Film crews who chase cars, riders and boats need to fly a box-shaped cinema camera close to the action, where a large camera drone is too slow and too wide. They need a radio-piloted 8-inch coaxial X8 cinema drone: eight rotors in four stacked pairs, flown by a pilot who watches a live nose-camera picture. It works outdoors in dry weather, from flat ground. One person changes packs between takes and resets the camera angle on site.

The maker is a small machine shop with an electronics bench. It can't wind motor coils and has no carbon-fibre sheet.

| Need | Target or limit |
|---|---|
| Volume | 200 a year |
| Cinema camera | up to 2 kg, 95 mm wide |
| M4 threads in each camera side, forward/up | 0/0, 0/79, -7.5/41, 11.5/24.5 mm |
| Camera tilt, set by hand | level to 50° up |
| Mass, ready to fly, without cinema camera | 2.7 kg at most |
| Square swept by the propellers | 540 mm at most |
| Full thrust of each coaxial pair | 54 N |
| Supply | six-cell pack, 22.2 V |
| Flight | 6 minutes at 930 W average |
| Pack change | under 30 s, no tools |
| Camera outlets | 12 V, 50 W in all |
| Air temperature | up to 40 °C |
| Flight electronics | standard 30.5 mm square pattern, M3 |
| Motor mounting | four M3 on a 19 mm circle |
| Cost, parts and labour | €1,800 |

**Design reasoning**

**What the aircraft has to carry**

At the 2.7 kg limit plus a 2 kg camera, take-off weight is 46 N, or 5.8 N per rotor. Four pairs at 54 N give 216 N, so the airframe can pull about 5 g. At 5 g the camera weighs 98 N, 49 N a side. These figures size the arms and the camera mount.

**Decisions**

1. **Rotor spacing.** The motors stand 200 mm from the centre, 283 mm from their neighbours. With 203 mm propellers the swept square is 486 mm. A 170 mm reach would be more compact, but the front propellers would then sweep to x = 42 mm in the plane of the front camera links, which stand at x = 57.5. At 200 mm the discs stay more than 10 mm clear of the dampers, and of the links while a camera is fitted. Without one, only the gel's friction keeps a link from folding into a disc. Each link therefore needs a stop at its pivot that ends its swing short of the discs.

2. **Separate arms of phenolic laminate.** A one-piece cross saves bolts, but one crash scraps it all. I use four identical arms, 14 x 10 mm, each held by two bolts between the deck and the top plate. At the outer bolt the moment is 54 N x 143 mm = 7,720 N mm. The net section there is 10.8 x 10 mm (180 mm³), so the stress is 43 MPa, against roughly 100 MPa for such laminate. The hole's notch can double the 43 MPa at its edge, so its fatigue must be worked out, and the root widened if it fails. Aluminium bar would be stiffer but heavier, and would screen the receiver antennas tied under the front arms. The price is flex: 54 x 143³ / (3 x 7,000 x 1,170) = 6 mm at the tip at full thrust.

3. **A 35 mm electronics bay.** Eight standoffs join the floor plate and deck. The flight controller and two four-channel speed controllers stack on the 30.5 mm pattern at 9.6 mm pitch, 31 mm high with their nuts. The sides stay open there for air and for soldering the motor wires.

4. **One motor for both levels.** The upper motor screws to the arm and the lower one to a 2.5 mm plate under it. Three bolts join plate and arm, so a lower motor comes off with its plate. Both motors' screw heads share the arm's counterbores. I buy the wound 28 x 10 mm stators, the magnets and the bearings, and turn the bases, caps, rings and shafts. At 1,250 rpm/V the torque constant is 0.0076 N m/A, which gives 0.3 N m at 40 A and 0.46 N m at 60 A. The propeller is estimated to need 0.3 N m for 21 N and 0.44 N m for 31 N; hover asks about 0.08 N m. There is no reducer. Two 685 bearings carry each shaft. The steel ring's 1.45 mm wall carries the flux of fourteen magnets.

5. **Cinema camera on top, pack below.** The camera's threads alone span 79 mm, all of the floor plate's height above ground. A camera underneath would need longer legs than the pack does, and another place for the pack. On top there is room, though the middle of its threads moves from 36 mm ahead of the thrust centre when level to 45 mm behind it at 60° of tilt, which the rotors must trim.

6. **Four links that lock into triangles.** I take the camera's centre as 84 mm from the rear pivots and let the 5 g act in any direction. Rear links alone would then have to hold 49 N x 84 mm = 4.1 N m a side by friction in their soft pivots. Slotted front links make a triangle on each side instead. The worst slot force, at 60° of tilt, is 49 x 84 / 53 = 78 N. An M4 screw tightened to 2 N m clamps with about 2,500 N and holds about 500 N by friction. The front links cross 0.3 mm outside the rear ones, so the camera screws are countersunk, except the one on each side that clamps both links.

7. **Gel at the pivots.** Each link turns between two silicone gel halves. Damping balls between two plates would add a plate and height under the camera. A metal sleeve stops the squeeze at 0.6 mm of 3.6 mm. Its flats key it to the bracket and washers, so gel drag can't loosen the screw.

8. **A sliding pack carrier.** Straps round the body would have to be threaded at every change. Here they stay closed, and bind the pack between a slide plate above and a pack plate below. The carrier runs in two aluminium rails to a sprung catch. To free it, a thumb lifts the catch while the pack is pushed 1.2 mm in. Sponge strips and rubber buffers take up the play. An off-centre finger keeps a reversed carrier from latching. A second carrier is supplied with each aircraft, so that the next pack can be strapped in beforehand.

9. **Power.** The 5,250 mAh pack weighs about 775 g and holds 117 Wh. It is 56 mm tall, since a longer one would strike the catch or the connectors. A 930 W average draws 42 A; the connectors carry 150 A steadily. The pack has one socket and one plug, so its poles can't be crossed. A 60 W regulator feeds two 12 V outlets. It loses about 3.2 W, which through a 20 K/W heat sink is 64 K. The sink therefore stands in a vent in the deck.

10. **Wires.** Each arm carries six 18 AWG motor wires in a flat band on its side, sleeved and tied, without splices. The 8 AWG supply leads rise through the end stop into the power board on a 19.5 mm bend. Two coaxial leads reach the tail antennas between the heat sink's fins.

11. **Legs on the frame.** With feet on the carrier, landing shocks would pass through the pack, whose straps would clear the ground by only 1 mm, and a crushed one can burn. The four feet therefore belong to a landing plate, hung from the rails on six 67 mm posts. The carrier slides out between the posts, its straps 9 mm above this plate and 15 mm above the ground, while the aircraft stays standing. The feet reach under the lower propellers, but over 70 mm below them. How hard a landing the plate stands has to be tested.

**How 200 a year sets the processes**

- Arms, plates, links and damper washers: routed phenolic sheet, with inside corners of at least 1.5 mm radius.
- Housings, cradle, antenna holder, vent grille, catch and end stop: powder-printed PA12. Their pockets and tunnels would need costly moulds for 200 sets.
- Brackets and rails: milled 6061. The rail is alike at both ends, so one piece serves both sides.
- Standoffs, leg posts, sleeves, spacers and motor metalwork: turned; motor bases, bell caps and the sleeves' flats are then milled.
- Propellers (1,600 a year, PA6-GF30) and foot caps (800, TPU): moulded, since their numbers repay tools.
- Flight controller, power board and two regulators: FR4 boards, soldered on the electronics bench.
- Catch spring: coiled from stainless wire.
- Bought: stators, magnets, bearings, gel, speed controllers, radio and video units, pack, connectors and fasteners.

**Order of assembly and service**

1. Build the motors, balance their bells, and fit a pair to each arm.
2. Fit strips, rails with the leg posts, standoffs, stack screws and end stop to the floor plate, then the landing plate with its foot caps.
3. Drop in the catch and spring, then slide the nose housings down the standoffs.
4. Glue in the connector halves with their leads, lower the tail housing over the leads, and solder. Wire the 12 V regulator, screw it down and stick on its heat sink. Slip the antenna holder, with its jacks, over the rear standoffs.
5. Stack the boards, solder the bay's leads, close the deck and screw the grille over its vent.
6. Bolt in the arms under the top plate and its brackets, square them with a gauge, and solder and tie the motor wires.
7. Fit the links and antennas, then the pack, and the propellers last, with the pack unplugged.

An arm comes out after its motor wires are unsoldered, its two bolts removed and, in front, its receiver antenna untied.

**Check against the brief**

- Volume: not shown. The only moulds are for parts needed 800 or more times a year, but 1,600 motors with 22,400 magnets need their shop hours worked out.
- Camera width and threads: met, 95 mm between the rear links and all four holes.
- 2 kg payload: to be tested. The clamp has a margin of six; sideways stiffness of the 4 mm links is unproven.
- Tilt: to be tested. The links allow 0 to 60°, but above 47° the front screw moves to the lowest hole, and the room round the camera's body depends on its outline.
- Mass: to be weighed once all is drawn. It is 2.64 kg now, so the link stops, fuses and any wider arm roots may add 55 g at most between them.
- Swept square: met, 486 mm against 540.
- 54 N per pair: to be tested. All eight motors at 60 A draw 480 A, which the controller allows for one second only. Two free rotors give 62 N at 60 A; if the lower one loses over 8 N in the wash, the propeller must change.
- 22.2 V supply: met, six cells of 3.7 V.
- 6 minutes at 930 W: to be tested. It takes 93 Wh, all that a 4,200 mAh pack holds; with 20% kept for landing, that pack would last 4.8 minutes. Of the 5,250 mAh pack's 117 Wh, 80% is 93 Wh. That gives six minutes with nothing over, so they must be timed in flight.
- Pack change: to be tested. It needs no tools, and the aircraft stands on its own legs meanwhile, but a hand must hold it against the 40 N push that frees the catch, and the next pack must already be strapped in the second carrier. The pack's leads loop about 80 mm wide, so they must be drawn together to pass between the posts, 57 mm apart.
- 12 V outlets: rated 60 W against 50 W, but not shown until the regulator's heat is settled.
- 40 °C: to be tested; the sum gives about 104 °C at the regulator's heat sink at 60 W, and its chip runs hotter: 1.6 mm of plain FR4 adds about 43 K, so the board needs copper vias. The pack and motors still need their sums. Bare fins that hot would burn a hand, so a printed grille, raised 4 mm off the deck, covers the vent; the airflow it costs has to be tested.
- 30.5 mm and 19 mm patterns: met.
- Flat ground: standing is met, landing is to be tested; the camera's centre stays 36 mm ahead to 45 mm behind, within feet 93 mm ahead and 71 mm behind.
- Live nose picture: range to be tested.
- Cost: not costed; parts and labour must be priced against €1,800. Phenolic sheet, repeated arms and motors, and printed housings serve it.

Weak spots still open: the arms flex, so their resonance must be worked out; the pack's leads loop on a tight 15 mm radius, but at the aircraft's 19.5 mm they would be over 111 mm long and could reach a propeller when loose, so another route must be worked out; and the motor supply has no fuse, because a blown one would drop the aircraft. A fuse for each speed controller must be worked out, with a second supply for the flight controller, which only the lower one feeds in flight. Four motors would then be left, 84 N at 40 A each against 46 N.

One I can't accept: with no camera fitted, a link can still fold into a disc. That need is missed until the stops' shape is worked out: a peg ahead of a front pivot comes too near the disc, and the arm's cable tie lies close below.

To the buyer: the model that follows still lacks the link stops. Please hold its release until they are in. It draws only one carrier, and each aircraft needs two.

design.py (build123d, millimetres) builds the pieces and their assembly, and ends with product, the parts list, where each made piece names the folder of its shop programs. Its other words: bodies: what moves as one, the first standing still; joins: how the copies of a body hold; joints: a tree, each at 0 in the pose drawn; after: joints that move first; holds_by: the pair that keeps a setting, or hand, or load; stops: copies that meet at the end of a range; springs: their two ends; cables: drawn only; order: each copy with the way it comes from, and how far; show: about six seconds of the product at work; comes_out: pulls right out; bends: pressed aside as the other moves; in_place: wound, tied or threaded where it sits; carries: the load of its use; yearly: how many are made in a year; spec: the ratings, loads, sizes and flows of such a product; drives: what moves each axis; tools: tool points with their payload; balances: it walks, flies, swims or balances. Part 1 of 3:

FILE: design.py
"""8-inch coaxial X8 cinema drone. X forward, Y left, Z up; the origin lies on the floor under the thrust centre."""

import math

from build123d import *


# ---------------------------------------------------------------- sizes
M2, M2_CLEAR, M3, M3_CLEAR, M3_SINK, M4_CLEAR, M4_SINK = 2, 2.4, 3, 3.2, 6.8, 4.3, 9
NUT_HOLE = 4.2  # shank of an M3 press nut
INSERT_D, INSERT_L = 4, 4  # M3 heat-set insert
PLATE_T = 3
INSIDE_R = 1.5  # smallest routed inside corner

# Heights, from the ground up
SOLE, LANDING_T, CARRIER_GAP = 2, 4, 10  # the landing plate hangs from the frame, and the carrier passes over it
BATTERY_Z = SOLE + LANDING_T + CARRIER_GAP + PLATE_T
BATTERY_L, BATTERY_W, BATTERY_H, BATTERY_X = 145, 44, 56, 5.5
BOOT_L, BOOT_Z = 9, BATTERY_Z + 30  # the pack's sleeve tapers over its leads
PAD_T, SLIDE_PLAY = 1, 0.3
SLIDE_Z = BATTERY_Z + BATTERY_H + PAD_T
FLOOR_Z = SLIDE_Z + PLATE_T + SLIDE_PLAY
BAY_Z, BAY_H = FLOOR_Z + PLATE_T, 35
DECK_Z = BAY_Z + BAY_H
ARM_Z, ARM_T = DECK_Z + PLATE_T, 10
TOP_Z = ARM_Z + ARM_T
ROOF_Z = TOP_Z + PLATE_T

# Arms: sizes along an arm count from the thrust centre
REACH, ARM_W, ARM_ROOT = 200, 14, 21
ARM_BOLTS = (21, 40)  # x and y of the two root bolts
CORNERS = {"front right": -45, "front left": 45, "rear right": -135, "rear left": 135}
MOTOR_PCD, LOBE_R, LUG_R, TIP_WAIST = 19, 5.5, 4.3, 16  # four M3 on the 19 mm motor circle
TIP_BOLTS = [(23, 0), (-21, 6.5), (-21, -6.5)]
TIP_BORE, HEAD_BORE, HEAD_DEPTH = 8, 6.2, 6  # room for both motors' screw heads
MOTOR_PLATE_T = 2.5

# Body plates
NOSE_X, TAIL_X, BODY_W, FLOOR_W = 104, -99, 38, 70
NOSE_POST, FRONT_POST, REAR_POST, TAIL_POST = (97, 15), (40, 20), (-40, 20), (-93, 15)
POST_D, POST_THREAD = 6, 8
TAIL_SCREW = (-63, 15)
STACK_PITCH = 30.5  # standard flight stack, M3

# Camera mount
PIVOT_H, FOOT_L, FOOT_T, BRACKET_W, BRACKET_T = 15, 17.5, 2, 13, 6
BRACKET_EYE_D, BRACKET_EYE_H = 4, 8
PIVOT_Z = ROOF_Z + PIVOT_H
PIVOT_X = {"front": ARM_BOLTS[1] + FOOT_L, "rear": -ARM_BOLTS[1] + FOOT_L}
WASHER_D, WASHER_T, GEL_D, GEL_T, GEL_NECK = 23, 1.5, 25, 3, 14
SLEEVE_D, KEY_SLOT, KEY_DEPTH, KEY_PLAY = 8, (8.2, 6), 2.5, 0.1  # flats key the sleeve to its bracket and both washers to the sleeve, so the gel's drag never reaches the screw
PIVOT_WASHER = (9, 0.8)  # ISO 7093 M3
GEL_SQUEEZE = 0.6  # each gel flange is this much thicker than its room
LINK_T, LINK_W, BOSS_D, FLARE_R = 4, 16, 27, 60
DAMPER_L = 2 * (WASHER_T + GEL_T) + LINK_T
WASHER_Y = ARM_BOLTS[1] + BRACKET_T / 2
LINK_Y = WASHER_Y + WASHER_T + GEL_T  # inner face of the rear links: a 95 mm box camera fits between
SPACER_D, STAGGER = 12, {"front": LINK_T + 0.3, "rear": 0}  # a front link crosses outside its rear link, and the camera's screw clamps the two
KNEE, REAR_TIP, REAR_LUGS, REAR_LUG_R = (58.5, 20.5), (58.5, 99.5), [(51, 61.5), (70, 45)], 6.3
FRONT_SLOT, FRONT_SLOT_W = (43, 105), 4.6
TILT_RANGE, STRUT_RANGE = (-10, 172), (-74, 124)  # of the bare links; in the slot a camera tilts 0 to 47 degrees on the front lug and 13 to 60 on the knee
TILT = {"right": 51, "left": 47}  # camera tilt at which each rear link is set
STRUT = {"right": -11, "left": -18}  # lean of each front link, forward of upright

# Motor, 2810 outrunner: heights count from its mounting face
BASE_T, BASE_D, BASE_LOBE_R, SEAT_D, STATOR_BORE = 4.5, 18, 3.2, 15, 13
BEARING_D, BEARING_W, RACE_D, STEP_D = 11, 5, 6.9, 9.6  # 685 bearing
BEARING_Z = (3, 14)
BASE_H = BEARING_Z[1] + BEARING_W
STATOR_D, STATOR_Z, STATOR_H, SLOTS, TOOTH_W, COIL_END = 28, 8, 10, 12, 2.2, 2.2
BELL_D, RING_BORE, RING_Z, RING_H = 33.6, 30.7, 5.5, 16  # the ring's wall carries the magnets' flux unsaturated
POLES, AIR_GAP, MAGNET_H, MAGNET_ARC = 14, 0.2, 12, 21
COMB_W, COMB_H = 1.1, 1.2  # teeth on the cap's skirt space the magnets
SKIRT_BORE, CAP_FLOOR, CAP_RIM, CAP_HUB_D, PROP_SEAT = 28.4, 21, 22.5, 13, 26.5
SPOKES, SPOKE_W, VENT_R, VENT_CORNER = 5, 3, (7, 14), 1.6
SHAFT_D, SHAFT_Z, SHAFT_TOP, COLLAR_D, NUT_THREAD_Z, END_THREAD = 5, 1.7, 42, 6.6, 31, 6
PRESS, RING_PRESS, BEARING_PRESS, JOURNAL_PLAY, BOND = 0.03, 0.08, 0.015, 0.015, 0.04  # on the diameter
SHIM_T, SERRATIONS, SERRATION_DEPTH = 0.5, 12, 0.3
LEAD_R, LEAD_Z = 13.5, 2.5  # where the phase wires leave, clear under the turning bell

# Propeller, 8 x 4.5 x 3: radius, chord, thickness, sweep and rise of the mid-chord
# Each blade's weight lies nearly in line with its broad root, so that no section bears over 27 MPa at 17,800 rpm
PROP_PITCH, ROOT_ANGLE, ROOT_TWIST, CAMBER, EDGE_LAND, BLADES = 114, 35, 3, 0.035, 0.4, 3  # the root twists out of the hub by 3 degrees a millimetre
HUB_D, HUB_H, HUB_BORE, HUB_DRAFT = 13.6, 8, 5.03, 1  # the bore is reamed
BLADE = [(4, 9.5, 4.5, -0.3, 0.5), (7, 13, 4.5, -0.2, 0.4), (10, 14.5, 4.3, 0, 0.5), (14, 17, 4, 0.2, 0.9), (20, 22.5, 3.5, 0.4, 1.5), (28, 26, 3, 0.7, 1.7), (40, 25.5, 2.4, 0.8, 1),
         (55, 22.5, 1.9, 0.5, 0.1), (70, 18.5, 1.4, 0, -0.6), (85, 13.5, 1.1, -0.7, -1.1), (95, 9.8, 0.9, -1.2, -1.3), (101.4, 6.5, 0.8, -1.5, -1.4)]
STATIONS = (0, 0.26, 0.5, 0.7, 0.85, 0.95, 1)  # along the chord, closer together round the nose
NUT_FLANGE = (10.5, 1)
BLADE_ANGLE = {"front right": (88, 78), "front left": (68, 75), "rear right": (103, 116), "rear left": (107, 105)}  # upper, lower
BLADE_CLEAR = {"right": -58, "left": -22}  # turn of an upper front propeller that lets its link fold past

# Battery carrier and latch
STRAP_X, STRAP_W, STRAP_T, STRAP_SLOT, STRAP_GROOVE = (-40, 46), 13, 1, (13.2, 3), 1.2
SLIDE_W, SLIDE_REAR, SLIDE_BEVEL = 56, -61, 0.8
RAIL_L, RAIL_W, RAIL_H, RAIL_X, RAIL_PITCH, RAIL_SCREW_Y = 144, 10, 6, 5, 60, 31.6
MOUTH_L, MOUTH_SLOPE, MOUTH_SPLAY = 8, 16, 20  # each end of a rebate opens 2.3 down and 3 outward
STRIP_SIZE, STRIP_Y, STRIP_POCKET = (116, 3.4, 2), 26.3, 1.2  # two sponge strips, squeezed by a quarter, press the slide plate on the rails' lips with 20 N
STOP_X, STOP_W, STOP_T, STOP_SCREW_Y = -75, 12, 6, 26
FINGER_Y, FINGER_W, FINGER_L = 11.5, 4, 10  # an off-centre finger holds a reversed carrier over 5 mm short of the catch
BUFFER_SIZE, BUFFER_Y, BUFFER_SQUEEZE = (8, 6, 4), 19, 0.8  # two rubber buffers press the slide plate into the catch with 15 N
HOOK, OVERTRAVEL = 0.6, 1.2  # the catch hooks under the tongue, and lifts only while the pack is pushed in with about 40 N
TONGUE_W, NOTCH_W = 6, 10  # a land on each side of the catch's notch runs on the floor plate's edge, so that the hook can't slip under it
CATCH_X, CATCH_L, CATCH_W, CATCH_DROP, THUMB_X, THUMB_W = 97, 10, 16, 8, 111, 10
CATCH_H, CATCH_EAR, CATCH_PLAY, CATCH_LIFT = 9, 2, 0.4, CATCH_DROP + 1
SPRING_D, SPRING_WIRE, SPRING_L, SPRING_Z = 5, 0.5, 20, BAY_Z - 1
LEGS = [(93, 75, 19), (-71, 75, -8)]  # x and y of the tip, and the lean
LEG_W, SPINE_W, PACK_PLATE_W, FOOT_SIZE, FOOT_WALL, FOOT_DRAFT = 8, 76, 47, (20, 11.4, 8), 3, 2
BARB_X, BARB_R, BARB_H, FOOT_GRIP = -10, 2, 0.5, 0.4

# Housings and boards
WALL, COLLAR_R, POST_BORE = 1.6, 4.8, 6.4
SHELF_Z, SHELF_T, BOSS_R, PILOT = 12, 2, 2.75, 1.7  # above the floor plate
TAIL_BAY_X, VIDEO_X, RECEIVER_X = -72, 70, 34
RECEIVER_H, HOLDER_H = 17, 8
BOARD_T, SMALL_BOARD, TAIL_BOARD, BOARD_SCREW_X, LEAD_HOLE, MAIN_HOLE = 1.6, (32, 30), (32, 21), 12.5, 1.55, 4.4
POWER_Z, TAIL_BOARD_Z, REGULATOR_Z, CROSSBAR_Z = BAY_Z + 11, BAY_Z + 24, BAY_Z + 9, 19  # where the boards lie, and the bars that carry the tail's two
POWER_PADS = {"battery": [(5.5, 5), (5.5, -5)], "controller": [(10, 11.8), (10, -11.8)], "tail": [(-2, 2.4), (-2, -2.4)], "nose": [(-6.8, -2.4), (-6.8, 2.4)]}  # plus, minus
TAIL_PADS = {"in": [(10.5, -7.8), (10.5, 7.8)], "right": [(-13.2, 4.6), (-13.2, 7.8)], "left": [(-13.2, -4.6), (-13.2, -7.8)]}
SINK_W, SINK_H, SINK_BASE, SINK_PAD_T, FINS, FIN_T = 20, 12, 2, 0.25, 6, 1  # the tail regulator lies parts down; a stock heat sink on its plain side stands in the deck's vent
FIN_PITCH = (SINK_W - FIN_T) / (FINS - 1)
GRILLE_SIZE, GRILLE_GAP, GRILLE_T = (32, 38), 4, 2  # keeps hands off the heat sink
REGULATOR_PADS = {"in": [(-5, 2.2), (-5, -2.2)], "out": [(-13, -10), (-13, -6)]}
FLIGHT_BOARD, GROMMET_HOLE, GROMMET_D, GROMMET_LIP, SPACER_H, NUT_H = (46, 38), 4, 6, 2, 4, 2.4
FLIGHT_PLUGS = {"upper": 6, "lower": -6, "video": -4.5, "receiver": 5}  # along the front and the left edge
GROMMET_H = BOARD_T + 2 * GROMMET_LIP
STACK_Z = [BAY_Z + NUT_H + GROMMET_LIP + k * (GROMMET_H + SPACER_H) for k in range(3)]
ESC_SIZE, ESC_TAB, PHASE_PADS, PHASE_PAD_Y, PAD_H = 46, -28, (2.5, 6.5, 10.5), 21, 0.3
CAN_D, CAN_L, CAN_LEGS, CAN_X, CAN_HEIGHTS = 12.5, 20, 5, -54, (13.5, 27)  # the controllers' capacitors
VIDEO_SIZE, VIDEO_PITCH, VIDEO_Z = (32.5, 30.5, 14.5), 25.5, BAY_Z + 18  # standard 25.5 mm pattern, M2
CAMERA_AT, CAMERA_TILT, CAMERA_W, CAMERA_SCREWS, CHEEK_T = (114, BAY_Z + 22), 10, 20, [(3, 3), (3, -3)], 2
CAMERA_RANGE = (0, 60)  # up-tilt about the upper screw; the lower one clamps in an arc slot
OUTLET_AT, OUTLET_TILT, OUTLET_Y, OUTLET_SIZE = (-101, BAY_Z + 8), 35, 4.5, (10.2, 5.2)  # XT30 socket
JACK_AT, SMA_D, SMA_HOLE, EAR_T = (-104, 17), 6.35, 6.6, 3  # SMA, 1/4-36
MAST_STRAIGHT, MAST_R, MAST_BEND, MAST_END, MAST_SPLAY = 55, 165, 36, 36, 16
DIPOLE_AT, DIPOLE_L, DIPOLE_H = 98, 144, 5
BULLET_Y, BULLET_DIP, BULLET_D, BULLET_L, BULLET_GRIP, UNPLUG = 6.5, 40, 11, 26, 16, 15  # AS150; the red pair lies on the left, and both point aft and down
COLLAR_X, COLLAR_SIZE = -73, (21, 23.6)  # the end stop's collar keeps the battery leads off the floor plate

# Wiring
PHASE_D, MAIN_D, FEED_D, THIN_D, COAX_D, RIBBON_D = 2.2, 6.5, 5.5, 1.6, 1.2, 0.8
MAIN_BEND, PACK_BEND, PACK_SPLAY = 3 * MAIN_D, 15, 45  # fine-stranded silicone wire; the pack's leads leave it splayed, so that each makes one round loop
WRAP_AT, WRAP_L, WRAP_T, TIE_AT, TIE_W = 141, 26, 0.5, (76, 145), 2.5
BAND_Y = ARM_W / 2 + WRAP_T + PHASE_D / 2 + 0.1

ON_BASE = (Align.CENTER, Align.CENTER, Align.MIN)
HANGING = (Align.CENTER, Align.CENTER, Align.MAX)


# ---------------------------------------------------------------- helpers
def both(*points):
    """Each point, and its mirror image across the centre line."""
    return [(x, side * y) for x, y in points for side in (-1, 1)]


def polar(radius, angle):
    return radius * math.cos(math.radians(angle)), radius * math.sin(math.radians(angle))


def square(pitch, x=0):
    return both((x + pitch / 2, pitch / 2), (x - pitch / 2, pitch / 2))


def sharp(sketch):
    """The corners of an outline at which two edges meet at an angle."""
    found = []
    for vertex in sketch.vertices():
        ways = [edge % end for edge in sketch.edges() for end in (0, 1) if (edge @ end - Vector(vertex)).length < 1e-4]
        if ways[0].cross(ways[1]).length > 0.01:
            found.append(vertex)
    return found


def rounded(points):
    """A face through the corners (x, y, radius)."""
    with BuildSketch() as outline:
        Polygon(*[p[:2] for p in points], align=None)
        for x, y, radius in points:
            if radius:
                fillet(outline.vertices().sort_by_distance((x, y, 0))[0], radius)
    return outline.sketch


def symmetric(half):
    """A rounded face from its left half, listed from the nose to the tail."""
    return rounded(half + [(x, -y, r) for x, y, r in reversed(half)])


def turned(profile):
    """The section (radius, z) of a round piece."""
    with BuildSketch(Plane.XZ) as section:
        Polygon(*profile, align=None)
    return section.sketch


POSTS = both(NOSE_POST, FRONT_POST, REAR_POST, TAIL_POST)
ROOT_BOLTS = [p for b in ARM_BOLTS for p in square(2 * b)]
RAIL_SCREWS = both(*[(RAIL_X + k * RAIL_PITCH, RAIL_SCREW_Y) for k in (-1, 0, 1)])
STOP_SCREWS = both((STOP_X, STOP_SCREW_Y))
PIVOT_FEET = both(*[(x, ARM_BOLTS[1]) for x in PIVOT_X.values()])
MOTOR_SCREWS = [polar(MOTOR_PCD / 2, 45 + 90 * k) for k in range(4)]
TONGUE_X = CATCH_X - CATCH_L / 2 + HOOK
BATTERY_REAR = BATTERY_X - BATTERY_L / 2
STRIPS, BUFFERS = both((RAIL_X, STRIP_Y)), both((SLIDE_REAR + BUFFER_SQUEEZE - BUFFER_SIZE[0] / 2, BUFFER_Y))
# One bend leads from the power board's battery holes to the rear of the connectors; z runs along them, away from the aircraft
BULLET_PLACE = Pos(TAIL_BAY_X + POWER_PADS["battery"][0][0] - MAIN_BEND, 0, POWER_Z) * Rot(0, -90 - BULLET_DIP, 0) * Pos(-MAIN_BEND, 0, 0)
FEET = [Pos(x, side * y, 0) * Rot(0, 0, side * (90 - lean)) for x, y, lean in LEGS for side in (-1, 1)]
BARBS = both((BARB_X, LEG_W / 2 + BARB_R - BARB_H))


# ---------------------------------------------------------------- routed plates
def tip_outline(root=None):
    """The scalloped arm tip about the motor axis; with root, the arm's beam as well."""
    (nose, _), (lug_x, lug_y), _ = TIP_BOLTS
    lobe, lug, heel = MOTOR_SCREWS[0][0] + LOBE_R, lug_y + LUG_R, lug_x - LUG_R
    half = [(nose + LUG_R, LUG_R - 0.5, 3.4), (lobe + 1.5, 6.5, 4), (lobe - 1, lobe, 4.5), (3.5, lobe, 3), (0, lobe - 2.5, 2.5), (-3.5, lobe, 3), (1.5 - lobe, lobe, 4),
            (-lobe - 2.5, TIP_WAIST / 2, 2.5), (lug_x + 2.5, lug, 3)]
    return symmetric(half + ([(heel + 1.5, lug, 4), (heel - 1.5, ARM_W / 2, 4), (root, ARM_W / 2, 4)] if root else [(heel, lug, 4)]))


def make_arm():
    with BuildPart() as arm:
        extrude(tip_outline(ARM_ROOT - REACH), ARM_T, dir=(0, 0, 1))
        with Locations(*TIP_BOLTS, *MOTOR_SCREWS, *[(b * math.sqrt(2) - REACH, 0) for b in ARM_BOLTS]):
            Hole(M3_CLEAR / 2)
        Hole(TIP_BORE / 2)
        with Locations(*MOTOR_SCREWS):
            Cylinder(HEAD_BORE / 2, HEAD_DEPTH, align=ON_BASE, mode=Mode.SUBTRACT)
    return arm.part


def make_motor_plate():
    with BuildPart() as plate:
        extrude(tip_outline(), MOTOR_PLATE_T, dir=(0, 0, 1))
        with Locations(*MOTOR_SCREWS):
            Hole(M3_CLEAR / 2)
        with Locations(*TIP_BOLTS):
            Hole(NUT_HOLE / 2)
        Hole(TIP_BORE / 2)
    return plate.part


def make_top_plate():
    with BuildPart() as plate:
        extrude(symmetric([(36, 23, 14), (56, 34, 10), (68, 34, 3), (68, 46, 3), (33, 46, 8), (20, 35, 20), (-1, 35, 20), (-14, 46, 8), (-47, 46, 5), (-47, 34, 4), (-32, 18, 20)]), PLATE_T)
        with Locations(*ROOT_BOLTS, *PIVOT_FEET):
            Hole(M3_CLEAR / 2)
        Hole(3)
        with BuildSketch():
            with Locations((-ARM_BOLTS[0], 0), (ARM_BOLTS[0], 0)):
                SlotOverall(24, 5, rotation=90)
        extrude(amount=PLATE_T, mode=Mode.SUBTRACT)
    return plate.part


def make_deck():
    bolt, reach, edge = ARM_BOLTS[1], ARM_W / math.sqrt(2), BODY_W / 2 + 0.5
    wing = [(bolt + 12, edge, 10), (bolt - 1, bolt - 1 - reach, 3), (bolt + reach, bolt, 6.9), (bolt, bolt + reach, 6.9), (25 - reach, 25, 5)]
    with BuildPart() as deck:
        with BuildSketch():
            add(symmetric([(NOSE_X, edge, 5), *wing, *[(-x, y, r) for x, y, r in reversed(wing)], (TAIL_X, edge, 5)]))
            for way in (-1, 1):  # cooling windows over the video unit
                add(rounded([(VIDEO_X + way * 4, 0, 1.6), (VIDEO_X + way * 21, -12, 1.6), (VIDEO_X + way * 21, 12, 1.6)]), mode=Mode.SUBTRACT)
                add(rounded([(VIDEO_X, way * 3, 1.6), (VIDEO_X - 18, way * 15.5, 1.6), (VIDEO_X + 18, way * 15.5, 1.6)]), mode=Mode.SUBTRACT)
            with Locations((TAIL_BAY_X, 0)):  # vent round the tail regulator's heat sink
                RectangleRounded(SINK_W + 6, SINK_W + 2, 3, mode=Mode.SUBTRACT)
            Circle(10, mode=Mode.SUBTRACT)  # vent over the stack
        extrude(amount=PLATE_T)
        with Locations(*POSTS, *both(TAIL_SCREW)):
            Hole(M3_CLEAR / 2)
        with Locations(*ROOT_BOLTS):
            Hole(NUT_HOLE / 2)
    return deck.part


def make_floor_plate():
    with BuildPart() as floor:
        with BuildSketch():
            add(symmetric([(NOSE_X + 2, 19, 5), (RAIL_X + RAIL_L / 2 + 2, FLOOR_W / 2, 4), (STOP_X + 4, FLOOR_W / 2, 8), (TAIL_X, BODY_W / 2 + 1, 4)]))
            with Locations((CATCH_X - SLIDE_PLAY / 2, 0)):  # the catch bears on the front of its opening
                RectangleRounded(CATCH_L + SLIDE_PLAY, CATCH_W + 2 * CATCH_PLAY, INSIDE_R, mode=Mode.SUBTRACT)
                Rectangle(2 * CATCH_L, THUMB_W + 2 * CATCH_PLAY, align=(Align.MIN, Align.CENTER), mode=Mode.SUBTRACT)
            with Locations((VIDEO_X - 4, 0), (0, 0)):  # vents
                RectangleRounded(20, 20, 4, mode=Mode.SUBTRACT)
            with Locations((COLLAR_X, 0)):
                RectangleRounded(*(side + 0.5 for side in COLLAR_SIZE), 3, mode=Mode.SUBTRACT)
        extrude(amount=PLATE_T)
        with BuildSketch():  # pockets for the sponge strips
            with Locations(*STRIPS):
                SlotOverall(*(side + 0.4 for side in STRIP_SIZE[:2]))
        extrude(amount=STRIP_POCKET, mode=Mode.SUBTRACT)
        with Locations(*RAIL_SCREWS, *STOP_SCREWS):
            Hole(M3_CLEAR / 2)
        with Locations(Rot(180, 0, 0)), Locations(*POSTS, *square(STACK_PITCH)):
            CounterSinkHole(M3_CLEAR / 2, M3_SINK / 2, counter_sink_angle=90)
    return floor.part


def slide_blank():
    """The slide plate before its rear edge is bevelled."""
    slot_y, half = (BATTERY_W + STRAP_T) / 2 + 0.3, FINGER_W / 2 + SLIDE_PLAY
    left = [(TONGUE_X, TONGUE_W / 2, 2), (RAIL_X + RAIL_L / 2, SLIDE_W / 2, 6), (SLIDE_REAR, SLIDE_W / 2, 3)]
    notch = [(SLIDE_REAR, FINGER_Y + half, 1), (SLIDE_REAR + FINGER_L + 2, FINGER_Y + half, 2), (SLIDE_REAR + FINGER_L + 2, FINGER_Y - half, 2), (SLIDE_REAR, FINGER_Y - half, 1)]
    with BuildPart() as slide:
        with BuildSketch():
            add(rounded(left + notch + [(x, -y, r) for x, y, r in reversed(left)]))
            with Locations(*both(*[(x, slot_y) for x in STRAP_X])):
                SlotOverall(STRAP_SLOT[0] + STRAP_SLOT[1], STRAP_SLOT[1], mode=Mode.SUBTRACT)
            with Locations(*both((sum(STRAP_X) / 2, CATCH_W / 2 + 7))):  # the catch rides on the web between these windows
                RectangleRounded(54, 9, 4, mode=Mode.SUBTRACT)
        extrude(amount=PLATE_T)
        with BuildSketch(Plane.XY.offset(PLATE_T)):  # the straps lie below the sliding face
            with Locations(*[(x, 0) for x in STRAP_X]):
                Rectangle(STRAP_SLOT[0], 2 * slot_y)
        extrude(amount=-STRAP_GROOVE, mode=Mode.SUBTRACT)
    return slide.part


def make_slide_plate():
    with BuildPart() as slide:
        add(slide_blank())
        with BuildSketch(Plane.XZ):  # the rear edge finds its way between the rails' lips and the strips
            with Locations((SLIDE_REAR, 0), (SLIDE_REAR, PLATE_T)):
                RegularPolygon(SLIDE_BEVEL, 4)
        extrude(amount=SLIDE_W, both=True, mode=Mode.SUBTRACT)
    return slide.part


def leg_edge(leg, side, y=None):
    """A point on the front (1) or rear (-1) edge of a leg: at its tip, or at y."""
    x, tip_y, lean = leg
    dx, dy = polar(side * LEG_W / 2, -lean)
    y = tip_y + dy if y is None else y
    return x + dx - (tip_y + dy - y) * math.tan(math.radians(lean)), y


def make_landing_plate():
    front, rear = LEGS
    with BuildPart() as plate:
        with BuildSketch():
            add(symmetric([(*leg_edge(front, 1, 13), 60), (*leg_edge(front, 1), 2), (*leg_edge(front, -1), 2), (*leg_edge(front, -1, SPINE_W / 2), 14),
                           (*leg_edge(rear, 1, SPINE_W / 2), 10), (*leg_edge(rear, 1), 2), (*leg_edge(rear, -1), 2), (*leg_edge(rear, -1, 13), 60)]))
            with Locations((sum(STRAP_X) / 2, 0)):
                RectangleRounded(54, 24, 5, mode=Mode.SUBTRACT)
            with Locations(*FEET), Locations(*BARBS):  # notches for the foot caps' barbs
                Circle(BARB_R, mode=Mode.SUBTRACT)
        extrude(amount=LANDING_T)
        with Locations(Rot(180, 0, 0)), Locations(*RAIL_SCREWS):  # the leg posts stand under the rail screws
            CounterSinkHole(M3_CLEAR / 2, M3_SINK / 2, counter_sink_angle=90)
    return plate.part


def make_pack_plate():
    """Lies under the pack, within the straps."""
    with BuildPart() as plate:
        with BuildSketch():
            with Locations((BATTERY_X, 0)):
                RectangleRounded(BATTERY_L, PACK_PLATE_W, 4)
            with Locations(*both(*[(x, BATTERY_W / 2 + 3) for x in STRAP_X])):
                RectangleRounded(STRAP_W + 3, 6, INSIDE_R, mode=Mode.SUBTRACT)
        extrude(amount=PLATE_T)
    return plate.part


def make_rear_link():
    """The right one, drawn at no tilt: x forward, y up. The camera is held by ISO 10642 M4 x 10 screws, and at the front lug or the knee by an ISO 4762 M4 x 16 with a washer, which clamps the front link too."""
    with BuildPart() as link:
        with BuildSketch() as outline:
            Circle(BOSS_D / 2)
            SlotCenterPoint((KNEE[0] / 2, KNEE[1] / 2), KNEE, LINK_W)
            fillet(sharp(outline), FLARE_R)
            SlotCenterPoint((KNEE[0], (KNEE[1] + REAR_TIP[1]) / 2), REAR_TIP, LINK_W)
            fillet(sharp(outline), 12)
            with Locations(*REAR_LUGS):
                Circle(REAR_LUG_R)
            fillet(sharp(outline), 5)
        extrude(amount=LINK_T)
        Hole(GEL_NECK / 2)
        with Locations((0, 0, LINK_T)), Locations(KNEE, REAR_TIP, *REAR_LUGS):  # the heads lie flush, so that the front link passes over them
            CounterSinkHole(M4_CLEAR / 2, M4_SINK / 2, counter_sink_angle=90)
    return link.part


def make_left_rear_link():
    with BuildPart() as link:
        add(make_rear_link())
        mirror(about=Plane.XY.offset(LINK_T / 2), mode=Mode.REPLACE)
    return link.part


def make_front_link():
    """Drawn upright. The camera's front M4 screw clamps in the slot."""
    low, high = FRONT_SLOT
    with BuildPart() as link:
        with BuildSketch() as outline:
            Circle(BOSS_D / 2)
            SlotCenterPoint((0, high / 2), (0, high), LINK_W)
            fillet(sharp(outline), FLARE_R)
            SlotCenterPoint((0, (low + high) / 2), (0, high), FRONT_SLOT_W, mode=Mode.SUBTRACT)
        extrude(amount=LINK_T)
        Hole(GEL_NECK / 2)
    return link.part


def key_slot():
    with BuildSketch() as slot:
        RectangleRounded(*KEY_SLOT, INSIDE_R)
    return slot.sketch


def make_damper_washer():
    with BuildPart() as washer:
        Cylinder(WASHER_D / 2, WASHER_T, align=ON_BASE)
        extrude(key_slot(), WASHER_T, mode=Mode.SUBTRACT)
    return washer.part


# ---------------------------------------------------------------- metal frame pieces
def bracket_outline():
    half = BRACKET_W / 2
    with BuildSketch() as outline:
        add(rounded([(half + 3, 0, 0), (half + 3, FOOT_T, 0), (half, FOOT_T, 2.2), (half, PIVOT_H, 0), (-half, PIVOT_H, 0), (-half, FOOT_T, 2.2), (-FOOT_L - 4.5, FOOT_T, 0), (-FOOT_L - 4.5, 0, 0)]))
        with Locations((0, PIVOT_H)):
            Circle(half)
    return outline.sketch


def make_damper_bracket():
    """The right one, lying on its side: x forward, y up from the top plate, z outboard."""
    with BuildPart() as bracket:
        extrude(bracket_outline(), BRACKET_T)
        with Locations((0, PIVOT_H)):
            Hole(M3_CLEAR / 2)
        extrude(Pos(0, PIVOT_H, BRACKET_T) * key_slot(), -KEY_DEPTH, mode=Mode.SUBTRACT)
        with Locations((0, BRACKET_EYE_H)):
            Hole(BRACKET_EYE_D / 2)
        with Locations(Plane.XZ):
            with Locations((0, BRACKET_T / 2)):
                Hole(M3 / 2, BRACKET_EYE_H)
            with Locations((-FOOT_L, BRACKET_T / 2)):
                Hole(M3_CLEAR / 2, FOOT_T)
    return bracket.part


def make_left_damper_bracket():
    with BuildPart() as bracket:
        add(make_damper_bracket())
        mirror(about=Plane.XY.offset(BRACKET_T / 2), mode=Mode.REPLACE)
    return bracket.part


def sleeve_lengths(end):
    """Of the whole sleeve, and of the flats at its inboard and its outboard end."""
    sunk = KEY_DEPTH + STAGGER[end]
    return sunk + DAMPER_L, sunk + WASHER_T + KEY_PLAY, WASHER_T + KEY_PLAY


def make_damper_sleeve(end="rear"):
    length, inboard, outboard = sleeve_lengths(end)
    beside = both((0, (KEY_SLOT[1] - KEY_PLAY + SLEEVE_D) / 2))
    with BuildPart() as sleeve:  # takes the screw's pull and sets the gel's squeeze
        Cylinder(SLEEVE_D / 2, length, align=ON_BASE)
        chamfer(sleeve.edges().filter_by(GeomType.CIRCLE), 0.3)
        Hole(M3_CLEAR / 2)
        with Locations(*beside):
            Box(SLEEVE_D, SLEEVE_D, inboard, align=ON_BASE, mode=Mode.SUBTRACT)
        with Locations((0, 0, length)), Locations(*beside):
            Box(SLEEVE_D, SLEEVE_D, outboard, align=HANGING, mode=Mode.SUBTRACT)
    return sleeve.part


def make_front_damper_sleeve():
    return make_damper_sleeve("front")


def make_damper_spacer():
    with BuildPart() as spacer:
        Cylinder(SPACER_D / 2, STAGGER["front"], align=ON_BASE)
        chamfer(spacer.edges().filter_by(GeomType.CIRCLE), 0.3)
        Hole(KEY_SLOT[0] / 2)
    return spacer.part


def make_standoff(length=BAY_H):
    with BuildPart() as post:
        Cylinder(POST_D / 2, length, align=ON_BASE)
        chamfer(post.edges().filter_by(GeomType.CIRCLE), 0.3)
        with Locations(Rot(180, 0, 0), Pos(0, 0, length)):
            Hole(M3 / 2, POST_THREAD)
            Hole(1.25, POST_THREAD + 2)
    return post.part


def make_leg_post():
    """From the landing plate up to a rail."""
    return make_standoff(FLOOR_Z - RAIL_H - SOLE - LANDING_T)


def rail_mouth(way):
    """The sloping floor of the rebate's front (1) or rear (-1) mouth, from the point where it leaves the wall."""
    return Pos(way * (RAIL_L / 2 - MOUTH_L), (SLIDE_W - FLOOR_W + RAIL_W) / 2 + SLIDE_PLAY, SLIDE_Z - FLOOR_Z) * Rot(0, way * MOUTH_SLOPE, 0)


def make_rail():
    """The left rail, about the middle of its top face; turned round, it is the right one."""
    middle, (run, splay) = (FLOOR_W - RAIL_W) / 2, polar(2 * MOUTH_L, MOUTH_SPLAY)
    with BuildPart() as rail:
        Box(RAIL_L, RAIL_W, RAIL_H, align=HANGING)
        with Locations((0, SLIDE_W / 2 + SLIDE_PLAY - middle, 0)):  # rebate for the slide plate
            Box(RAIL_L, RAIL_W, PLATE_T + SLIDE_PLAY, align=(Align.CENTER, Align.MAX, Align.MAX), mode=Mode.SUBTRACT)
        for way in (-1, 1):
            with BuildSketch(Plane(rail_mouth(way))):
                Polygon(*[(0, 0), (0, -RAIL_W), (way * run, -RAIL_W), (way * run, splay)][::way], align=None)
            extrude(amount=RAIL_H, mode=Mode.SUBTRACT)
        with Locations((0, RAIL_SCREW_Y - middle)), GridLocations(RAIL_PITCH, 0, 3, 1):  # the screws pass through into the leg posts
            Hole(M3_CLEAR / 2)
    return rail.part


def make_catch_spring():
    with BuildPart() as spring:
        Cylinder(SPRING_D / 2, SPRING_L, align=ON_BASE)
        Hole(SPRING_D / 2 - SPRING_WIRE)
    return spring.part


# ---------------------------------------------------------------- motor
def base_foot():
    with BuildSketch() as foot:
        Circle(BASE_D / 2)
        with Locations(*MOTOR_SCREWS):
            Circle(BASE_LOBE_R)
        fillet(sharp(foot), 2.2)
    return foot.sketch


def make_motor_base():
    tube, seat = (STATOR_BORE - BOND) / 2, (BEARING_D - BEARING_PRESS) / 2
    lower, upper = BEARING_Z[0] + BEARING_W, BEARING_Z[1]
    with BuildPart() as base:
        extrude(base_foot(), BASE_T)
        Cylinder(SEAT_D / 2, STATOR_Z, align=ON_BASE)
        Cylinder(tube, BASE_H, align=ON_BASE)
        chamfer(base.edges().group_by(Axis.Z)[-1], 0.3)
        revolve(turned([(0, 0), (seat + 0.3, 0), (seat, 0.3), (seat, lower), (STEP_D / 2, lower), (STEP_D / 2, upper), (seat, upper), (seat, BASE_H - 0.3), (seat + 0.3, BASE_H), (0, BASE_H)]), mode=Mode.SUBTRACT)
        with Locations(*MOTOR_SCREWS):
            Hole(M3 / 2, BASE_T)
    return base.part


def vent_outline():
    """One of the windows between the bell's spokes."""
    with BuildSketch() as vent:
        Polygon((0, 0), polar(BELL_D, -180 / SPOKES), polar(BELL_D, 180 / SPOKES), align=None)
        Circle(VENT_R[1], mode=Mode.INTERSECT)
        Circle(VENT_R[0], mode=Mode.SUBTRACT)
        for way in (-1, 1):
            Rectangle(2 * BELL_D, SPOKE_W, rotation=way * 180 / SPOKES, mode=Mode.SUBTRACT)
        fillet(vent.vertices(), VENT_CORNER)
    return vent.sketch


def make_bell_cap():
    bore, spigot, rim, hub, shoulder = SHAFT_D / 2, (RING_BORE + RING_PRESS) / 2, BELL_D / 2, CAP_HUB_D / 2, RING_Z + RING_H
    with BuildPart() as cap:
        revolve(turned([(bore, CAP_FLOOR + 0.3), (bore + 0.3, CAP_FLOOR), (SKIRT_BORE / 2, CAP_FLOOR), (SKIRT_BORE / 2, BASE_H), (spigot - 0.3, BASE_H), (spigot, BASE_H + 0.3),
                        (spigot, shoulder), (rim, shoulder), (rim, CAP_RIM - 0.3), (rim - 0.3, CAP_RIM), (rim - 1.3, CAP_RIM), (hub, PROP_SEAT - 0.5), (hub, PROP_SEAT), (bore, PROP_SEAT)]))
        with BuildSketch(Plane.XY.offset(BASE_H)):
            with PolarLocations(spigot, POLES):
                Rectangle(4, COMB_W)
            Circle(spigot - 0.3, mode=Mode.INTERSECT)
            Circle(SKIRT_BORE / 2, mode=Mode.SUBTRACT)
        extrude(amount=-COMB_H)
        with BuildSketch():
            with PolarLocations(0, SPOKES):
                add(vent_outline())
        extrude(amount=PROP_SEAT, mode=Mode.SUBTRACT)
        with Locations((0, 0, PROP_SEAT)), PolarLocations(hub, SERRATIONS):  # the seat bites into the propeller's hub
            Box(2 * hub - bore, SERRATION_DEPTH * math.sqrt(2), SERRATION_DEPTH * math.sqrt(2), rotation=(45, 0, 0), mode=Mode.SUBTRACT)
    return cap.part


def make_flux_ring():
    bore, top = RING_BORE / 2, RING_Z + RING_H
    with BuildPart() as ring:
        revolve(turned([(bore, RING_Z), (BELL_D / 2, RING_Z), (BELL_D / 2, top), (bore + 0.3, top), (bore, top - 0.3)]))
    return ring.part


def make_motor_shaft():
    journal, thread_r, seat, collar = (SHAFT_D - JOURNAL_PLAY) / 2, SHAFT_D / 2, (SHAFT_D + PRESS) / 2, COLLAR_D / 2
    with BuildPart() as shaft:
        revolve(turned([(0, SHAFT_Z), (journal - 0.3, SHAFT_Z), (journal, SHAFT_Z + 0.3), (journal, BASE_H), (collar, BASE_H), (collar, CAP_FLOOR), (seat, CAP_FLOOR),
                        (seat, PROP_SEAT - 0.5), (thread_r, PROP_SEAT), (thread_r, SHAFT_TOP - 0.6), (thread_r - 0.6, SHAFT_TOP), (0, SHAFT_TOP)]))
        with Locations((0, 0, SHAFT_Z)):
            Cylinder(M3 / 2, END_THREAD, align=ON_BASE, mode=Mode.SUBTRACT)
            Cylinder(1.25, END_THREAD + 2, align=ON_BASE, mode=Mode.SUBTRACT)
    return shaft.part


def make_stator_core():
    with BuildPart() as core:
        with BuildSketch(Plane.XY.offset(STATOR_Z)):
            Circle(STATOR_D / 2)
            Circle(STATOR_D / 2 - 0.9, mode=Mode.SUBTRACT)
            with PolarLocations(STATOR_D / 2, SLOTS, 180 / SLOTS):
                Rectangle(3, 1.6, mode=Mode.SUBTRACT)
            with PolarLocations(STATOR_D / 2 - 3.5, SLOTS):
                Rectangle(6, TOOTH_W)
            Circle(STATOR_BORE / 2 + 1.5)
            Circle(STATOR_BORE / 2, mode=Mode.SUBTRACT)
        extrude(amount=STATOR_H)
    return core.part


def make_winding():
    """Twelve coils, the ring that links them, and the sleeved ends of the three phases."""
    with BuildPart() as winding:
        for k in range(SLOTS):
            with BuildSketch(Plane.YZ.rotated((0, 0, k * 360 / SLOTS)).offset(8.6)):
                with Locations((0, STATOR_Z + STATOR_H / 2)):
                    RectangleRounded(2 * TOOTH_W, STATOR_H + 2 * COIL_END, 1.8)
                    Rectangle(TOOTH_W, STATOR_H, mode=Mode.SUBTRACT)
            extrude(amount=4.2)
        low = STATOR_Z - COIL_END
        revolve(turned([(10, low - 0.5), (11.5, low - 0.5), (11.5, low + 0.7), (10, low + 0.7)]))
        with Locations((1.5 - LEAD_R, 0, low - 0.2)):
            Box(3, 3 * PHASE_D, low - LEAD_Z + PHASE_D / 2, align=HANGING)
    return winding.part


def make_magnet():
    inner, outer = STATOR_D / 2 + AIR_GAP, (RING_BORE - 2 * BOND) / 2
    with BuildPart() as magnet:
        revolve(turned([(inner, BASE_H - MAGNET_H), (outer, BASE_H - MAGNET_H), (outer, BASE_H), (inner, BASE_H)]), revolution_arc=MAGNET_ARC)
    return magnet.part


def make_ring(bore, outside, height):
    with BuildPart() as ring:
        Cylinder(outside / 2, height, align=ON_BASE)
        Hole(bore / 2)
    return ring.part


def make_o_ring():
    with BuildPart() as ring:
        Torus(SHAFT_D / 2 + 0.5, 0.5)
    return ring.part


# ---------------------------------------------------------------- propeller
def blade_line(row, s):
    """y and z of the camber line, and half the blade's height there; s runs from the trailing edge (0) to the leading edge (1)."""
    radius, chord, thick, sweep, rise = row
    angle = min(math.radians(min(ROOT_ANGLE, ROOT_TWIST * radius)), math.atan(PROP_PITCH / (2 * math.pi * radius)))
    fullness = 2.6 * s * math.sqrt(1 - s) if 0 < s < 1 else 0  # a round nose, thickest at a third of the chord, and a wedge to the trailing edge
    return (sweep + (s - 0.5) * chord * math.cos(angle), rise + (s - 0.5) * chord * math.sin(angle) + 4 * CAMBER * chord * s * (1 - s),
            (EDGE_LAND + (thick / math.cos(angle) - EDGE_LAND) * fullness) / 2)


def blade_section(row):
    line, spacing = [blade_line(row, s) for s in STATIONS], list(range(len(STATIONS)))
    back, face = [(y, z + h) for y, z, h in line], [(y, z - h) for y, z, h in line]
    with BuildSketch(Plane.YZ.offset(row[0])) as section:
        with BuildLine():
            add(Edge.make_spline([Vector(*p) for p in back], parameters=spacing))
            Line(back[-1], face[-1])
            add(Edge.make_spline([Vector(*p) for p in reversed(face)], parameters=spacing))
            Line(face[0], back[0])
        make_face()
    return section.sketch


def make_propeller_ccw():
    """Turns anticlockwise seen from above and blows downward; the bore takes a 5 mm shaft."""
    end = HUB_D / 2 - HUB_H / 2 * math.tan(math.radians(HUB_DRAFT))
    with BuildPart() as blade:
        loft([blade_section(row) for row in BLADE])
    with BuildPart() as propeller:
        revolve(turned([(HUB_BORE / 2, -HUB_H / 2), (end, -HUB_H / 2), (HUB_D / 2, 0), (end, HUB_H / 2), (HUB_BORE / 2, HUB_H / 2)]))
        with PolarLocations(0, BLADES):
            add(blade.part)
    return propeller.part


def make_propeller_cw():
    with BuildPart() as propeller:
        add(make_propeller_ccw())
        mirror(about=Plane.XZ, mode=Mode.REPLACE)
    return propeller.part


# ---------------------------------------------------------------- housings: z = 0 is the floor plate's top
CAMERA_PLACE = Pos(CAMERA_AT[0], 0, CAMERA_AT[1]) * Rot(0, -CAMERA_TILT, 0)
OUTLET_PLACE = Pos(OUTLET_AT[0], 0, OUTLET_AT[1]) * Rot(0, OUTLET_TILT - 90, 0)
CAMERA_PIVOT = (CAMERA_PLACE * Pos(CAMERA_SCREWS[0][0], 0, CAMERA_SCREWS[0][1])).position
IN_BAY = Pos(0, 0, -BAY_Z)


def make_camera_cradle():
    x, y = NOSE_POST
    gap, reach = CAMERA_W / 2 + 0.1, math.dist(*CAMERA_SCREWS)
    cheek = Plane(IN_BAY * Pos(CAMERA_PIVOT) * Pos(0, gap + CHEEK_T, 0) * Rot(90, 0, 0))
    (low, high), play = CAMERA_RANGE, math.degrees((M2_CLEAR - M2) / 2 / reach)
    with BuildPart() as cradle:
        with BuildSketch():
            with Locations(NOSE_POST):
                Circle(COLLAR_R)
            Polygon((x, gap), (x + 32, gap), (x + 32, gap + CHEEK_T + 0.5), (x + 1, y + COLLAR_R - 0.2), align=None)
        extrude(amount=BAY_H)
        with BuildSketch(Plane.XZ):
            Polygon((x - 6, 0), (x + 10, 0), (x + 29, 18), (x + 31, 23), (x + 27, 30), (x + 10, BAY_H), (x - 6, BAY_H), align=None)
        extrude(amount=BODY_W, both=True, mode=Mode.INTERSECT)
        with BuildSketch(cheek):  # recess for both screw heads
            Polygon((0, 0), *[polar(reach, tilt - 90) for tilt in (low, (low + high) / 2, high)], align=None)
            offset(amount=2.6)
        extrude(amount=-6, mode=Mode.SUBTRACT)
        with BuildSketch(cheek):
            Circle(M2_CLEAR / 2)
            SlotArc(Edge.make_circle(reach, start_angle=low + play - 90, end_angle=high - play - 90), M2_CLEAR)
        extrude(amount=CHEEK_T, mode=Mode.SUBTRACT)
        with Locations((x, y + COLLAR_R, 25)):
            Box(1.5, 5, 16, mode=Mode.SUBTRACT)
        mirror(about=Plane.XZ)
        with Locations((CATCH_X, 0, 0)):
            Box(CATCH_L + 4.6, 2 * y - 5, SPRING_Z + SPRING_L + 2 - BAY_Z, align=ON_BASE)
            Box(CATCH_L + 2 * CATCH_PLAY, CATCH_W + 2 * (CATCH_EAR + CATCH_PLAY), CATCH_H + CATCH_LIFT, align=ON_BASE, mode=Mode.SUBTRACT)
            Box(CATCH_L, THUMB_W + 2 * CATCH_PLAY, CATCH_LIFT + 1, align=(Align.MIN, Align.CENTER, Align.MIN), mode=Mode.SUBTRACT)
            Cylinder(SPRING_D / 2 + CATCH_PLAY, SPRING_Z + SPRING_L - BAY_Z, align=ON_BASE, mode=Mode.SUBTRACT)
        with Locations(*both(NOSE_POST)):
            Hole(POST_BORE / 2)
    return cradle.part


def make_catch():
    """Its shoulders rest on the floor plate. A thumb lifts it by the ramp, and so does the slide plate's rear edge on its way in; the tongue then springs back into its notch."""
    low, rear, tip = -PLATE_T - CATCH_DROP, -CATCH_L / 2, THUMB_X - CATCH_X
    with BuildPart() as catch:
        with BuildSketch():
            RectangleRounded(CATCH_L, CATCH_W, INSIDE_R)
            Rectangle(tip, THUMB_W, align=(Align.MIN, Align.CENTER))
        extrude(amount=low)
        Box(CATCH_L, CATCH_W + 2 * CATCH_EAR, CATCH_H, align=ON_BASE)
        with BuildSketch(Plane.XZ):
            Polygon((rear + 8, low), (tip, low), (tip, low + CATCH_LIFT), align=None)
            Polygon((rear, low), (rear + 1.5, low), (rear, low + 0.8), align=None)  # rides over the straps
        extrude(amount=CATCH_W, both=True, mode=Mode.SUBTRACT)
        with Locations((rear, 0, -PLATE_T)):
            Box(HOOK, NOTCH_W, PLATE_T + 2 * SLIDE_PLAY, align=(Align.MIN, Align.CENTER, Align.MAX), mode=Mode.SUBTRACT)
        with Locations((0, 0, SPRING_Z - BAY_Z)):
            Cylinder(SPRING_D / 2 + CATCH_PLAY, SPRING_L, align=ON_BASE, mode=Mode.SUBTRACT)
    return catch.part


def make_end_stop():
    """z = 0 is the floor plate's underside. It stops and keys the slide plate, and holds the aircraft's connector halves clear of the propellers."""
    rear, front, face = STOP_X - STOP_W / 2, STOP_X + STOP_W / 2, SLIDE_REAR - OVERTRAVEL
    place, seat = Pos(0, 0, -FLOOR_Z) * BULLET_PLACE, BULLET_D / 2 + 0.1
    with BuildPart() as stop:
        with BuildSketch(Plane(place)):
            SlotCenterToCenter(2 * BULLET_Y, 2 * (seat + WALL), rotation=90)
        extrude(amount=BULLET_GRIP)
        split(bisect_by=Plane.XY, keep=Keep.BOTTOM)
        extrude(symmetric([(front, STOP_SCREW_Y + 6, 1), (rear, STOP_SCREW_Y + 3, 3)]), STOP_T, dir=(0, 0, -1))
        with Locations(((front + face) / 2, 0)):
            Box(face - front, FLOOR_W - 2 * (RAIL_W + SLIDE_PLAY), PLATE_T + SLIDE_PLAY, align=HANGING)
        with BuildSketch():
            with Locations((SLIDE_REAR + FINGER_L / 2 - FINGER_W / 2, FINGER_Y)):
                SlotOverall(FINGER_L + FINGER_W, FINGER_W)
        extrude(amount=-PLATE_T)
        with BuildSketch():
            with Locations((COLLAR_X, 0)):
                RectangleRounded(*COLLAR_SIZE, 3)
        extrude(amount=PLATE_T)
        with Locations(*BUFFERS):
            Box(BUFFER_SIZE[0], BUFFER_SIZE[1] + 1, BUFFER_SIZE[2], align=HANGING, mode=Mode.SUBTRACT)
        for y in (-BULLET_Y, BULLET_Y):
            mouth = Plane(place * Pos(0, y, 0))
            with Locations(mouth):
                Cone(seat - 1.5, seat, 8, align=ON_BASE, mode=Mode.SUBTRACT)
                with Locations((0, 0, 8)):
                    Cylinder(seat, BULLET_GRIP, align=ON_BASE, mode=Mode.SUBTRACT)
            with BuildSketch(mouth):
                Circle(MAIN_D / 2 + 0.35)
            revolve(axis=Axis(mouth.origin + mouth.x_dir * MAIN_BEND, (0, -1, 0)), revolution_arc=90 - BULLET_DIP, mode=Mode.SUBTRACT)
        with Locations(*STOP_SCREWS):
            Hole(INSERT_D / 2, INSERT_L)
            Hole(M3_CLEAR / 2)
    return stop.part

def shelf_outline(x):
    """A shelf from wall to wall, with a window for the leads."""
    with BuildSketch(Plane.XY.offset(SHELF_Z)) as shelf:
        with Locations((x, 0)):
            Rectangle(SMALL_BOARD[0] + 1, BODY_W - WALL)
            RectangleRounded(14, 22, 2, mode=Mode.SUBTRACT)
    return shelf.sketch


def make_video_housing():
    rear, front, wall_y = FRONT_POST[0] + COLLAR_R + 0.6, NOSE_POST[0] - COLLAR_R, (BODY_W - WALL) / 2
    under = REGULATOR_Z - BAY_Z
    with BuildPart() as housing:
        with Locations(*both(((rear + front) / 2, wall_y))):
            Box(front - rear, WALL, BAY_H, align=ON_BASE)
        with Locations((0, 0, RECEIVER_H)):
            with Locations(*both(FRONT_POST)):
                Cylinder(COLLAR_R, BAY_H - RECEIVER_H, align=ON_BASE)
            with Locations(*both((rear, wall_y - 0.7))):
                Box(5, WALL + 1.4, BAY_H - RECEIVER_H, align=ON_BASE)
        extrude(shelf_outline(VIDEO_X), SHELF_T)
        with Locations((0, 0, SHELF_Z)), Locations(*square(VIDEO_PITCH, VIDEO_X)):
            Cylinder(BOSS_R, VIDEO_Z - BAY_Z - SHELF_Z, align=ON_BASE)
            Hole(M2_CLEAR / 2, VIDEO_Z - BAY_Z - SHELF_Z)
        with Locations((VIDEO_X, 0, under)), GridLocations(2 * BOARD_SCREW_X, 0, 2, 1):
            Cylinder(BOSS_R, 7, align=ON_BASE)
            Hole(PILOT / 2, 7)
        with BuildSketch(Plane.XZ):
            with Locations((VIDEO_X - 1, 27)):
                RectangleRounded(30, 10, 1)
            with Locations((VIDEO_X, 0)):
                Rectangle(6, 9)
        extrude(amount=BODY_W, both=True, mode=Mode.SUBTRACT)
        with Locations(*both(FRONT_POST)):
            Hole(POST_BORE / 2)
    return housing.part


def make_receiver_housing():
    x, y = FRONT_POST
    rear = RECEIVER_X - 4
    with BuildPart() as housing:
        with BuildSketch():
            with Locations(((rear + x + COLLAR_R) / 2, 0)):
                RectangleRounded(x + COLLAR_R - rear, 2 * (y + COLLAR_R), 4)
        extrude(amount=RECEIVER_H)
        with Locations((RECEIVER_X, 0, 5)):  # pocket
            Box(4.6, 24.6, RECEIVER_H, align=ON_BASE, mode=Mode.SUBTRACT)
        with Locations((x + 0.5, 0, 5)):
            Box(5, 26, RECEIVER_H, align=ON_BASE, mode=Mode.SUBTRACT)
        with Locations((x, 0, 0)):  # tunnel for the regulator's supply
            Box(30, 12, 3.4, align=ON_BASE, mode=Mode.SUBTRACT)
        with Locations(*both(FRONT_POST)):
            Hole(POST_BORE / 2)
    return housing.part


def make_tail_housing():
    """The power board goes in from below with its leads already on, and the regulator from above."""
    low, wall_y = BAY_H - HOLDER_H, (BODY_W - WALL) / 2
    under, over, cup = POWER_Z + BOARD_T - BAY_Z, TAIL_BOARD_Z - BAY_Z, CAN_D / 2 + 0.1
    with BuildPart() as housing:
        with Locations(*both(((TAIL_POST[0] + REAR_POST[0]) / 2, wall_y))):
            Box(REAR_POST[0] - TAIL_POST[0], WALL, BAY_H, align=ON_BASE)
        with BuildSketch(Plane.XZ):  # vents
            with Locations((TAIL_BAY_X - 5, CROSSBAR_Z + 3), (TAIL_BAY_X + 5, CROSSBAR_Z - 2)):
                RectangleRounded(8, 12, 1.5)
        extrude(amount=BODY_W, both=True, mode=Mode.SUBTRACT)
        with Locations((TAIL_POST[0], 0, low)):  # room for the antenna holder
            Box(2 * COLLAR_R + 0.6, 2 * BODY_W, HOLDER_H, align=ON_BASE, mode=Mode.SUBTRACT)
        with Locations(*both(REAR_POST)):
            Cylinder(COLLAR_R, BAY_H, align=ON_BASE)
        with Locations(*both(TAIL_POST)):
            Cylinder(COLLAR_R, low, align=ON_BASE)
        with Locations((TAIL_X + 2.5, 0, 0)):
            Box(WALL, 2 * TAIL_POST[1], low, align=ON_BASE)
        with BuildSketch(Plane.YZ.offset(CAN_X - WALL)):  # a cup for each capacitor, on a rib from floor plate to deck
            Rectangle(WALL, BAY_H, align=(Align.CENTER, Align.MIN))
            SlotCenterPoint((0, sum(CAN_HEIGHTS) / 2), (0, CAN_HEIGHTS[1]), 2 * (cup + 1.2))
        extrude(amount=CAN_L)
        with Locations((TAIL_BAY_X + BOARD_SCREW_X, 0, sum(CAN_HEIGHTS) / 2)):
            Box(CAN_X - TAIL_BAY_X - BOARD_SCREW_X, 5, 5, align=(Align.MIN, Align.CENTER, Align.CENTER))
        with Locations(*[Pos(CAN_X, 0, z) * Rot(0, 90, 0) for z in CAN_HEIGHTS]):
            Cylinder(cup, CAN_L, align=ON_BASE, mode=Mode.SUBTRACT)
            Cylinder(4, WALL, align=HANGING, mode=Mode.SUBTRACT)  # for the can's safety vent
        with Locations((TAIL_BAY_X, 0, under)), GridLocations(2 * BOARD_SCREW_X, 0, 2, 1):
            Cylinder(BOSS_R, over - under, align=ON_BASE)
            with Locations((0, 0, CROSSBAR_Z - under)):
                Box(2 * BOSS_R + 0.5, 2 * wall_y, SHELF_T, align=ON_BASE)
            Hole(PILOT / 2, over - under)
        with Locations((0, 0, BAY_H)), Locations(*both(TAIL_SCREW)):
            Cylinder(3.8, 6, align=HANGING)
            Hole(INSERT_D / 2, INSERT_L)
            Hole(M3_CLEAR / 2, 6)
        with Locations(IN_BAY * OUTLET_PLACE):
            with Locations((0, 0, 2)):
                Box(OUTLET_SIZE[0] + 3, 2 * OUTLET_Y + OUTLET_SIZE[1] + 4, 7, align=HANGING)
            with Locations(*both((0, OUTLET_Y))):
                with Locations((0, 0, -3)):
                    Box(OUTLET_SIZE[0] + 0.5, OUTLET_SIZE[1] + 0.5, 20, align=ON_BASE, mode=Mode.SUBTRACT)
                Box(OUTLET_SIZE[0] - 1.5, OUTLET_SIZE[1] - 1.5, 12, align=HANGING, mode=Mode.SUBTRACT)
        Box(4 * -TAIL_X, 2 * BODY_W, 5, align=HANGING, mode=Mode.SUBTRACT)
        with Locations(*both(REAR_POST, TAIL_POST)):
            Hole(POST_BORE / 2)
    return housing.part


def make_antenna_holder():
    """z = 0 is the deck's underside."""
    with BuildPart() as holder:
        extrude(symmetric([(TAIL_POST[0] + COLLAR_R - 0.4, TAIL_POST[1] + COLLAR_R - 0.4, 4), (JACK_AT[0] - 6, JACK_AT[1] + 6.5, 5), (JACK_AT[0] - 6, JACK_AT[1] - 6, 4), (TAIL_X, JACK_AT[1] - 8, 3)]), -EAR_T, dir=(0, 0, 1))
        with Locations(*both(TAIL_POST)):
            Cylinder(COLLAR_R, HOLDER_H, align=HANGING)
            Hole(POST_BORE / 2)
        with Locations(*both(JACK_AT)):
            Hole(SMA_HOLE / 2)
    return holder.part


def make_vent_grille():
    """z = 0 is the deck's top. The housing screws hold it, and its slots lie over the channels between the heat sink's fins."""
    with BuildPart() as grille:
        with BuildSketch(Plane.XY.offset(GRILLE_GAP)):
            with Locations((TAIL_BAY_X, 0)):
                RectangleRounded(*GRILLE_SIZE, 4)
            with Locations(*[(TAIL_BAY_X, k * FIN_PITCH) for k in range(-2, 3)]):
                SlotOverall(24, FIN_PITCH - 1.4, mode=Mode.SUBTRACT)
        extrude(amount=GRILLE_T)
        with Locations(*both(TAIL_SCREW, (2 * TAIL_BAY_X - TAIL_SCREW[0], TAIL_SCREW[1]))):
            Cylinder(3.5, GRILLE_GAP, align=ON_BASE)
        with Locations(*both(TAIL_SCREW)):
            Hole(M3_CLEAR / 2)
    return grille.part


def foot_socket(length):
    """The room for the leg, tight across its width and with a barb on each side."""
    with BuildSketch(Plane.XY.offset(SOLE)) as socket:
        Rectangle(length, LEG_W - FOOT_GRIP, align=(Align.MAX, Align.CENTER))
        with Locations(*BARBS):
            Circle(BARB_R, mode=Mode.SUBTRACT)
    return socket.sketch


def make_foot_cap():
    """x runs out along the leg from its tip; z = 0 is the ground."""
    length, width, height = FOOT_SIZE
    with BuildPart() as cap:
        with BuildSketch(Plane.XY.offset(height / 2)):
            add(symmetric([(FOOT_WALL, width / 2, 4), (FOOT_WALL - length, width / 2, 1.2)]))
        extrude(amount=height / 2, both=True, taper=FOOT_DRAFT)
        fillet(cap.edges().group_by(Axis.Z)[-1] + cap.edges().group_by(Axis.Z)[0], 0.8)
        extrude(foot_socket(length), LANDING_T, mode=Mode.SUBTRACT)
    return cap.part


# ---------------------------------------------------------------- boards
def make_flight_controller():
    with BuildPart() as board:
        with BuildSketch():
            RectangleRounded(*FLIGHT_BOARD, 2)
        extrude(amount=BOARD_T)
        with Locations(*square(STACK_PITCH)):
            Hole(GROMMET_HOLE / 2)
    return board.part


def small_board(size, leads=(), mains=()):
    with BuildPart() as board:
        with BuildSketch():
            RectangleRounded(*size, 2)
        extrude(amount=BOARD_T)
        with GridLocations(2 * BOARD_SCREW_X, 0, 2, 1):
            Hole(M2_CLEAR / 2)
        for holes, d in ((leads, LEAD_HOLE), (mains, MAIN_HOLE)):
            for hole in holes:
                with Locations(hole):
                    Hole(d / 2)
    return board.part


def make_power_board():
    return small_board(SMALL_BOARD, POWER_PADS["tail"] + POWER_PADS["nose"], POWER_PADS["battery"])


def make_regulator_9v():
    return small_board(SMALL_BOARD, REGULATOR_PADS["in"] + REGULATOR_PADS["out"])
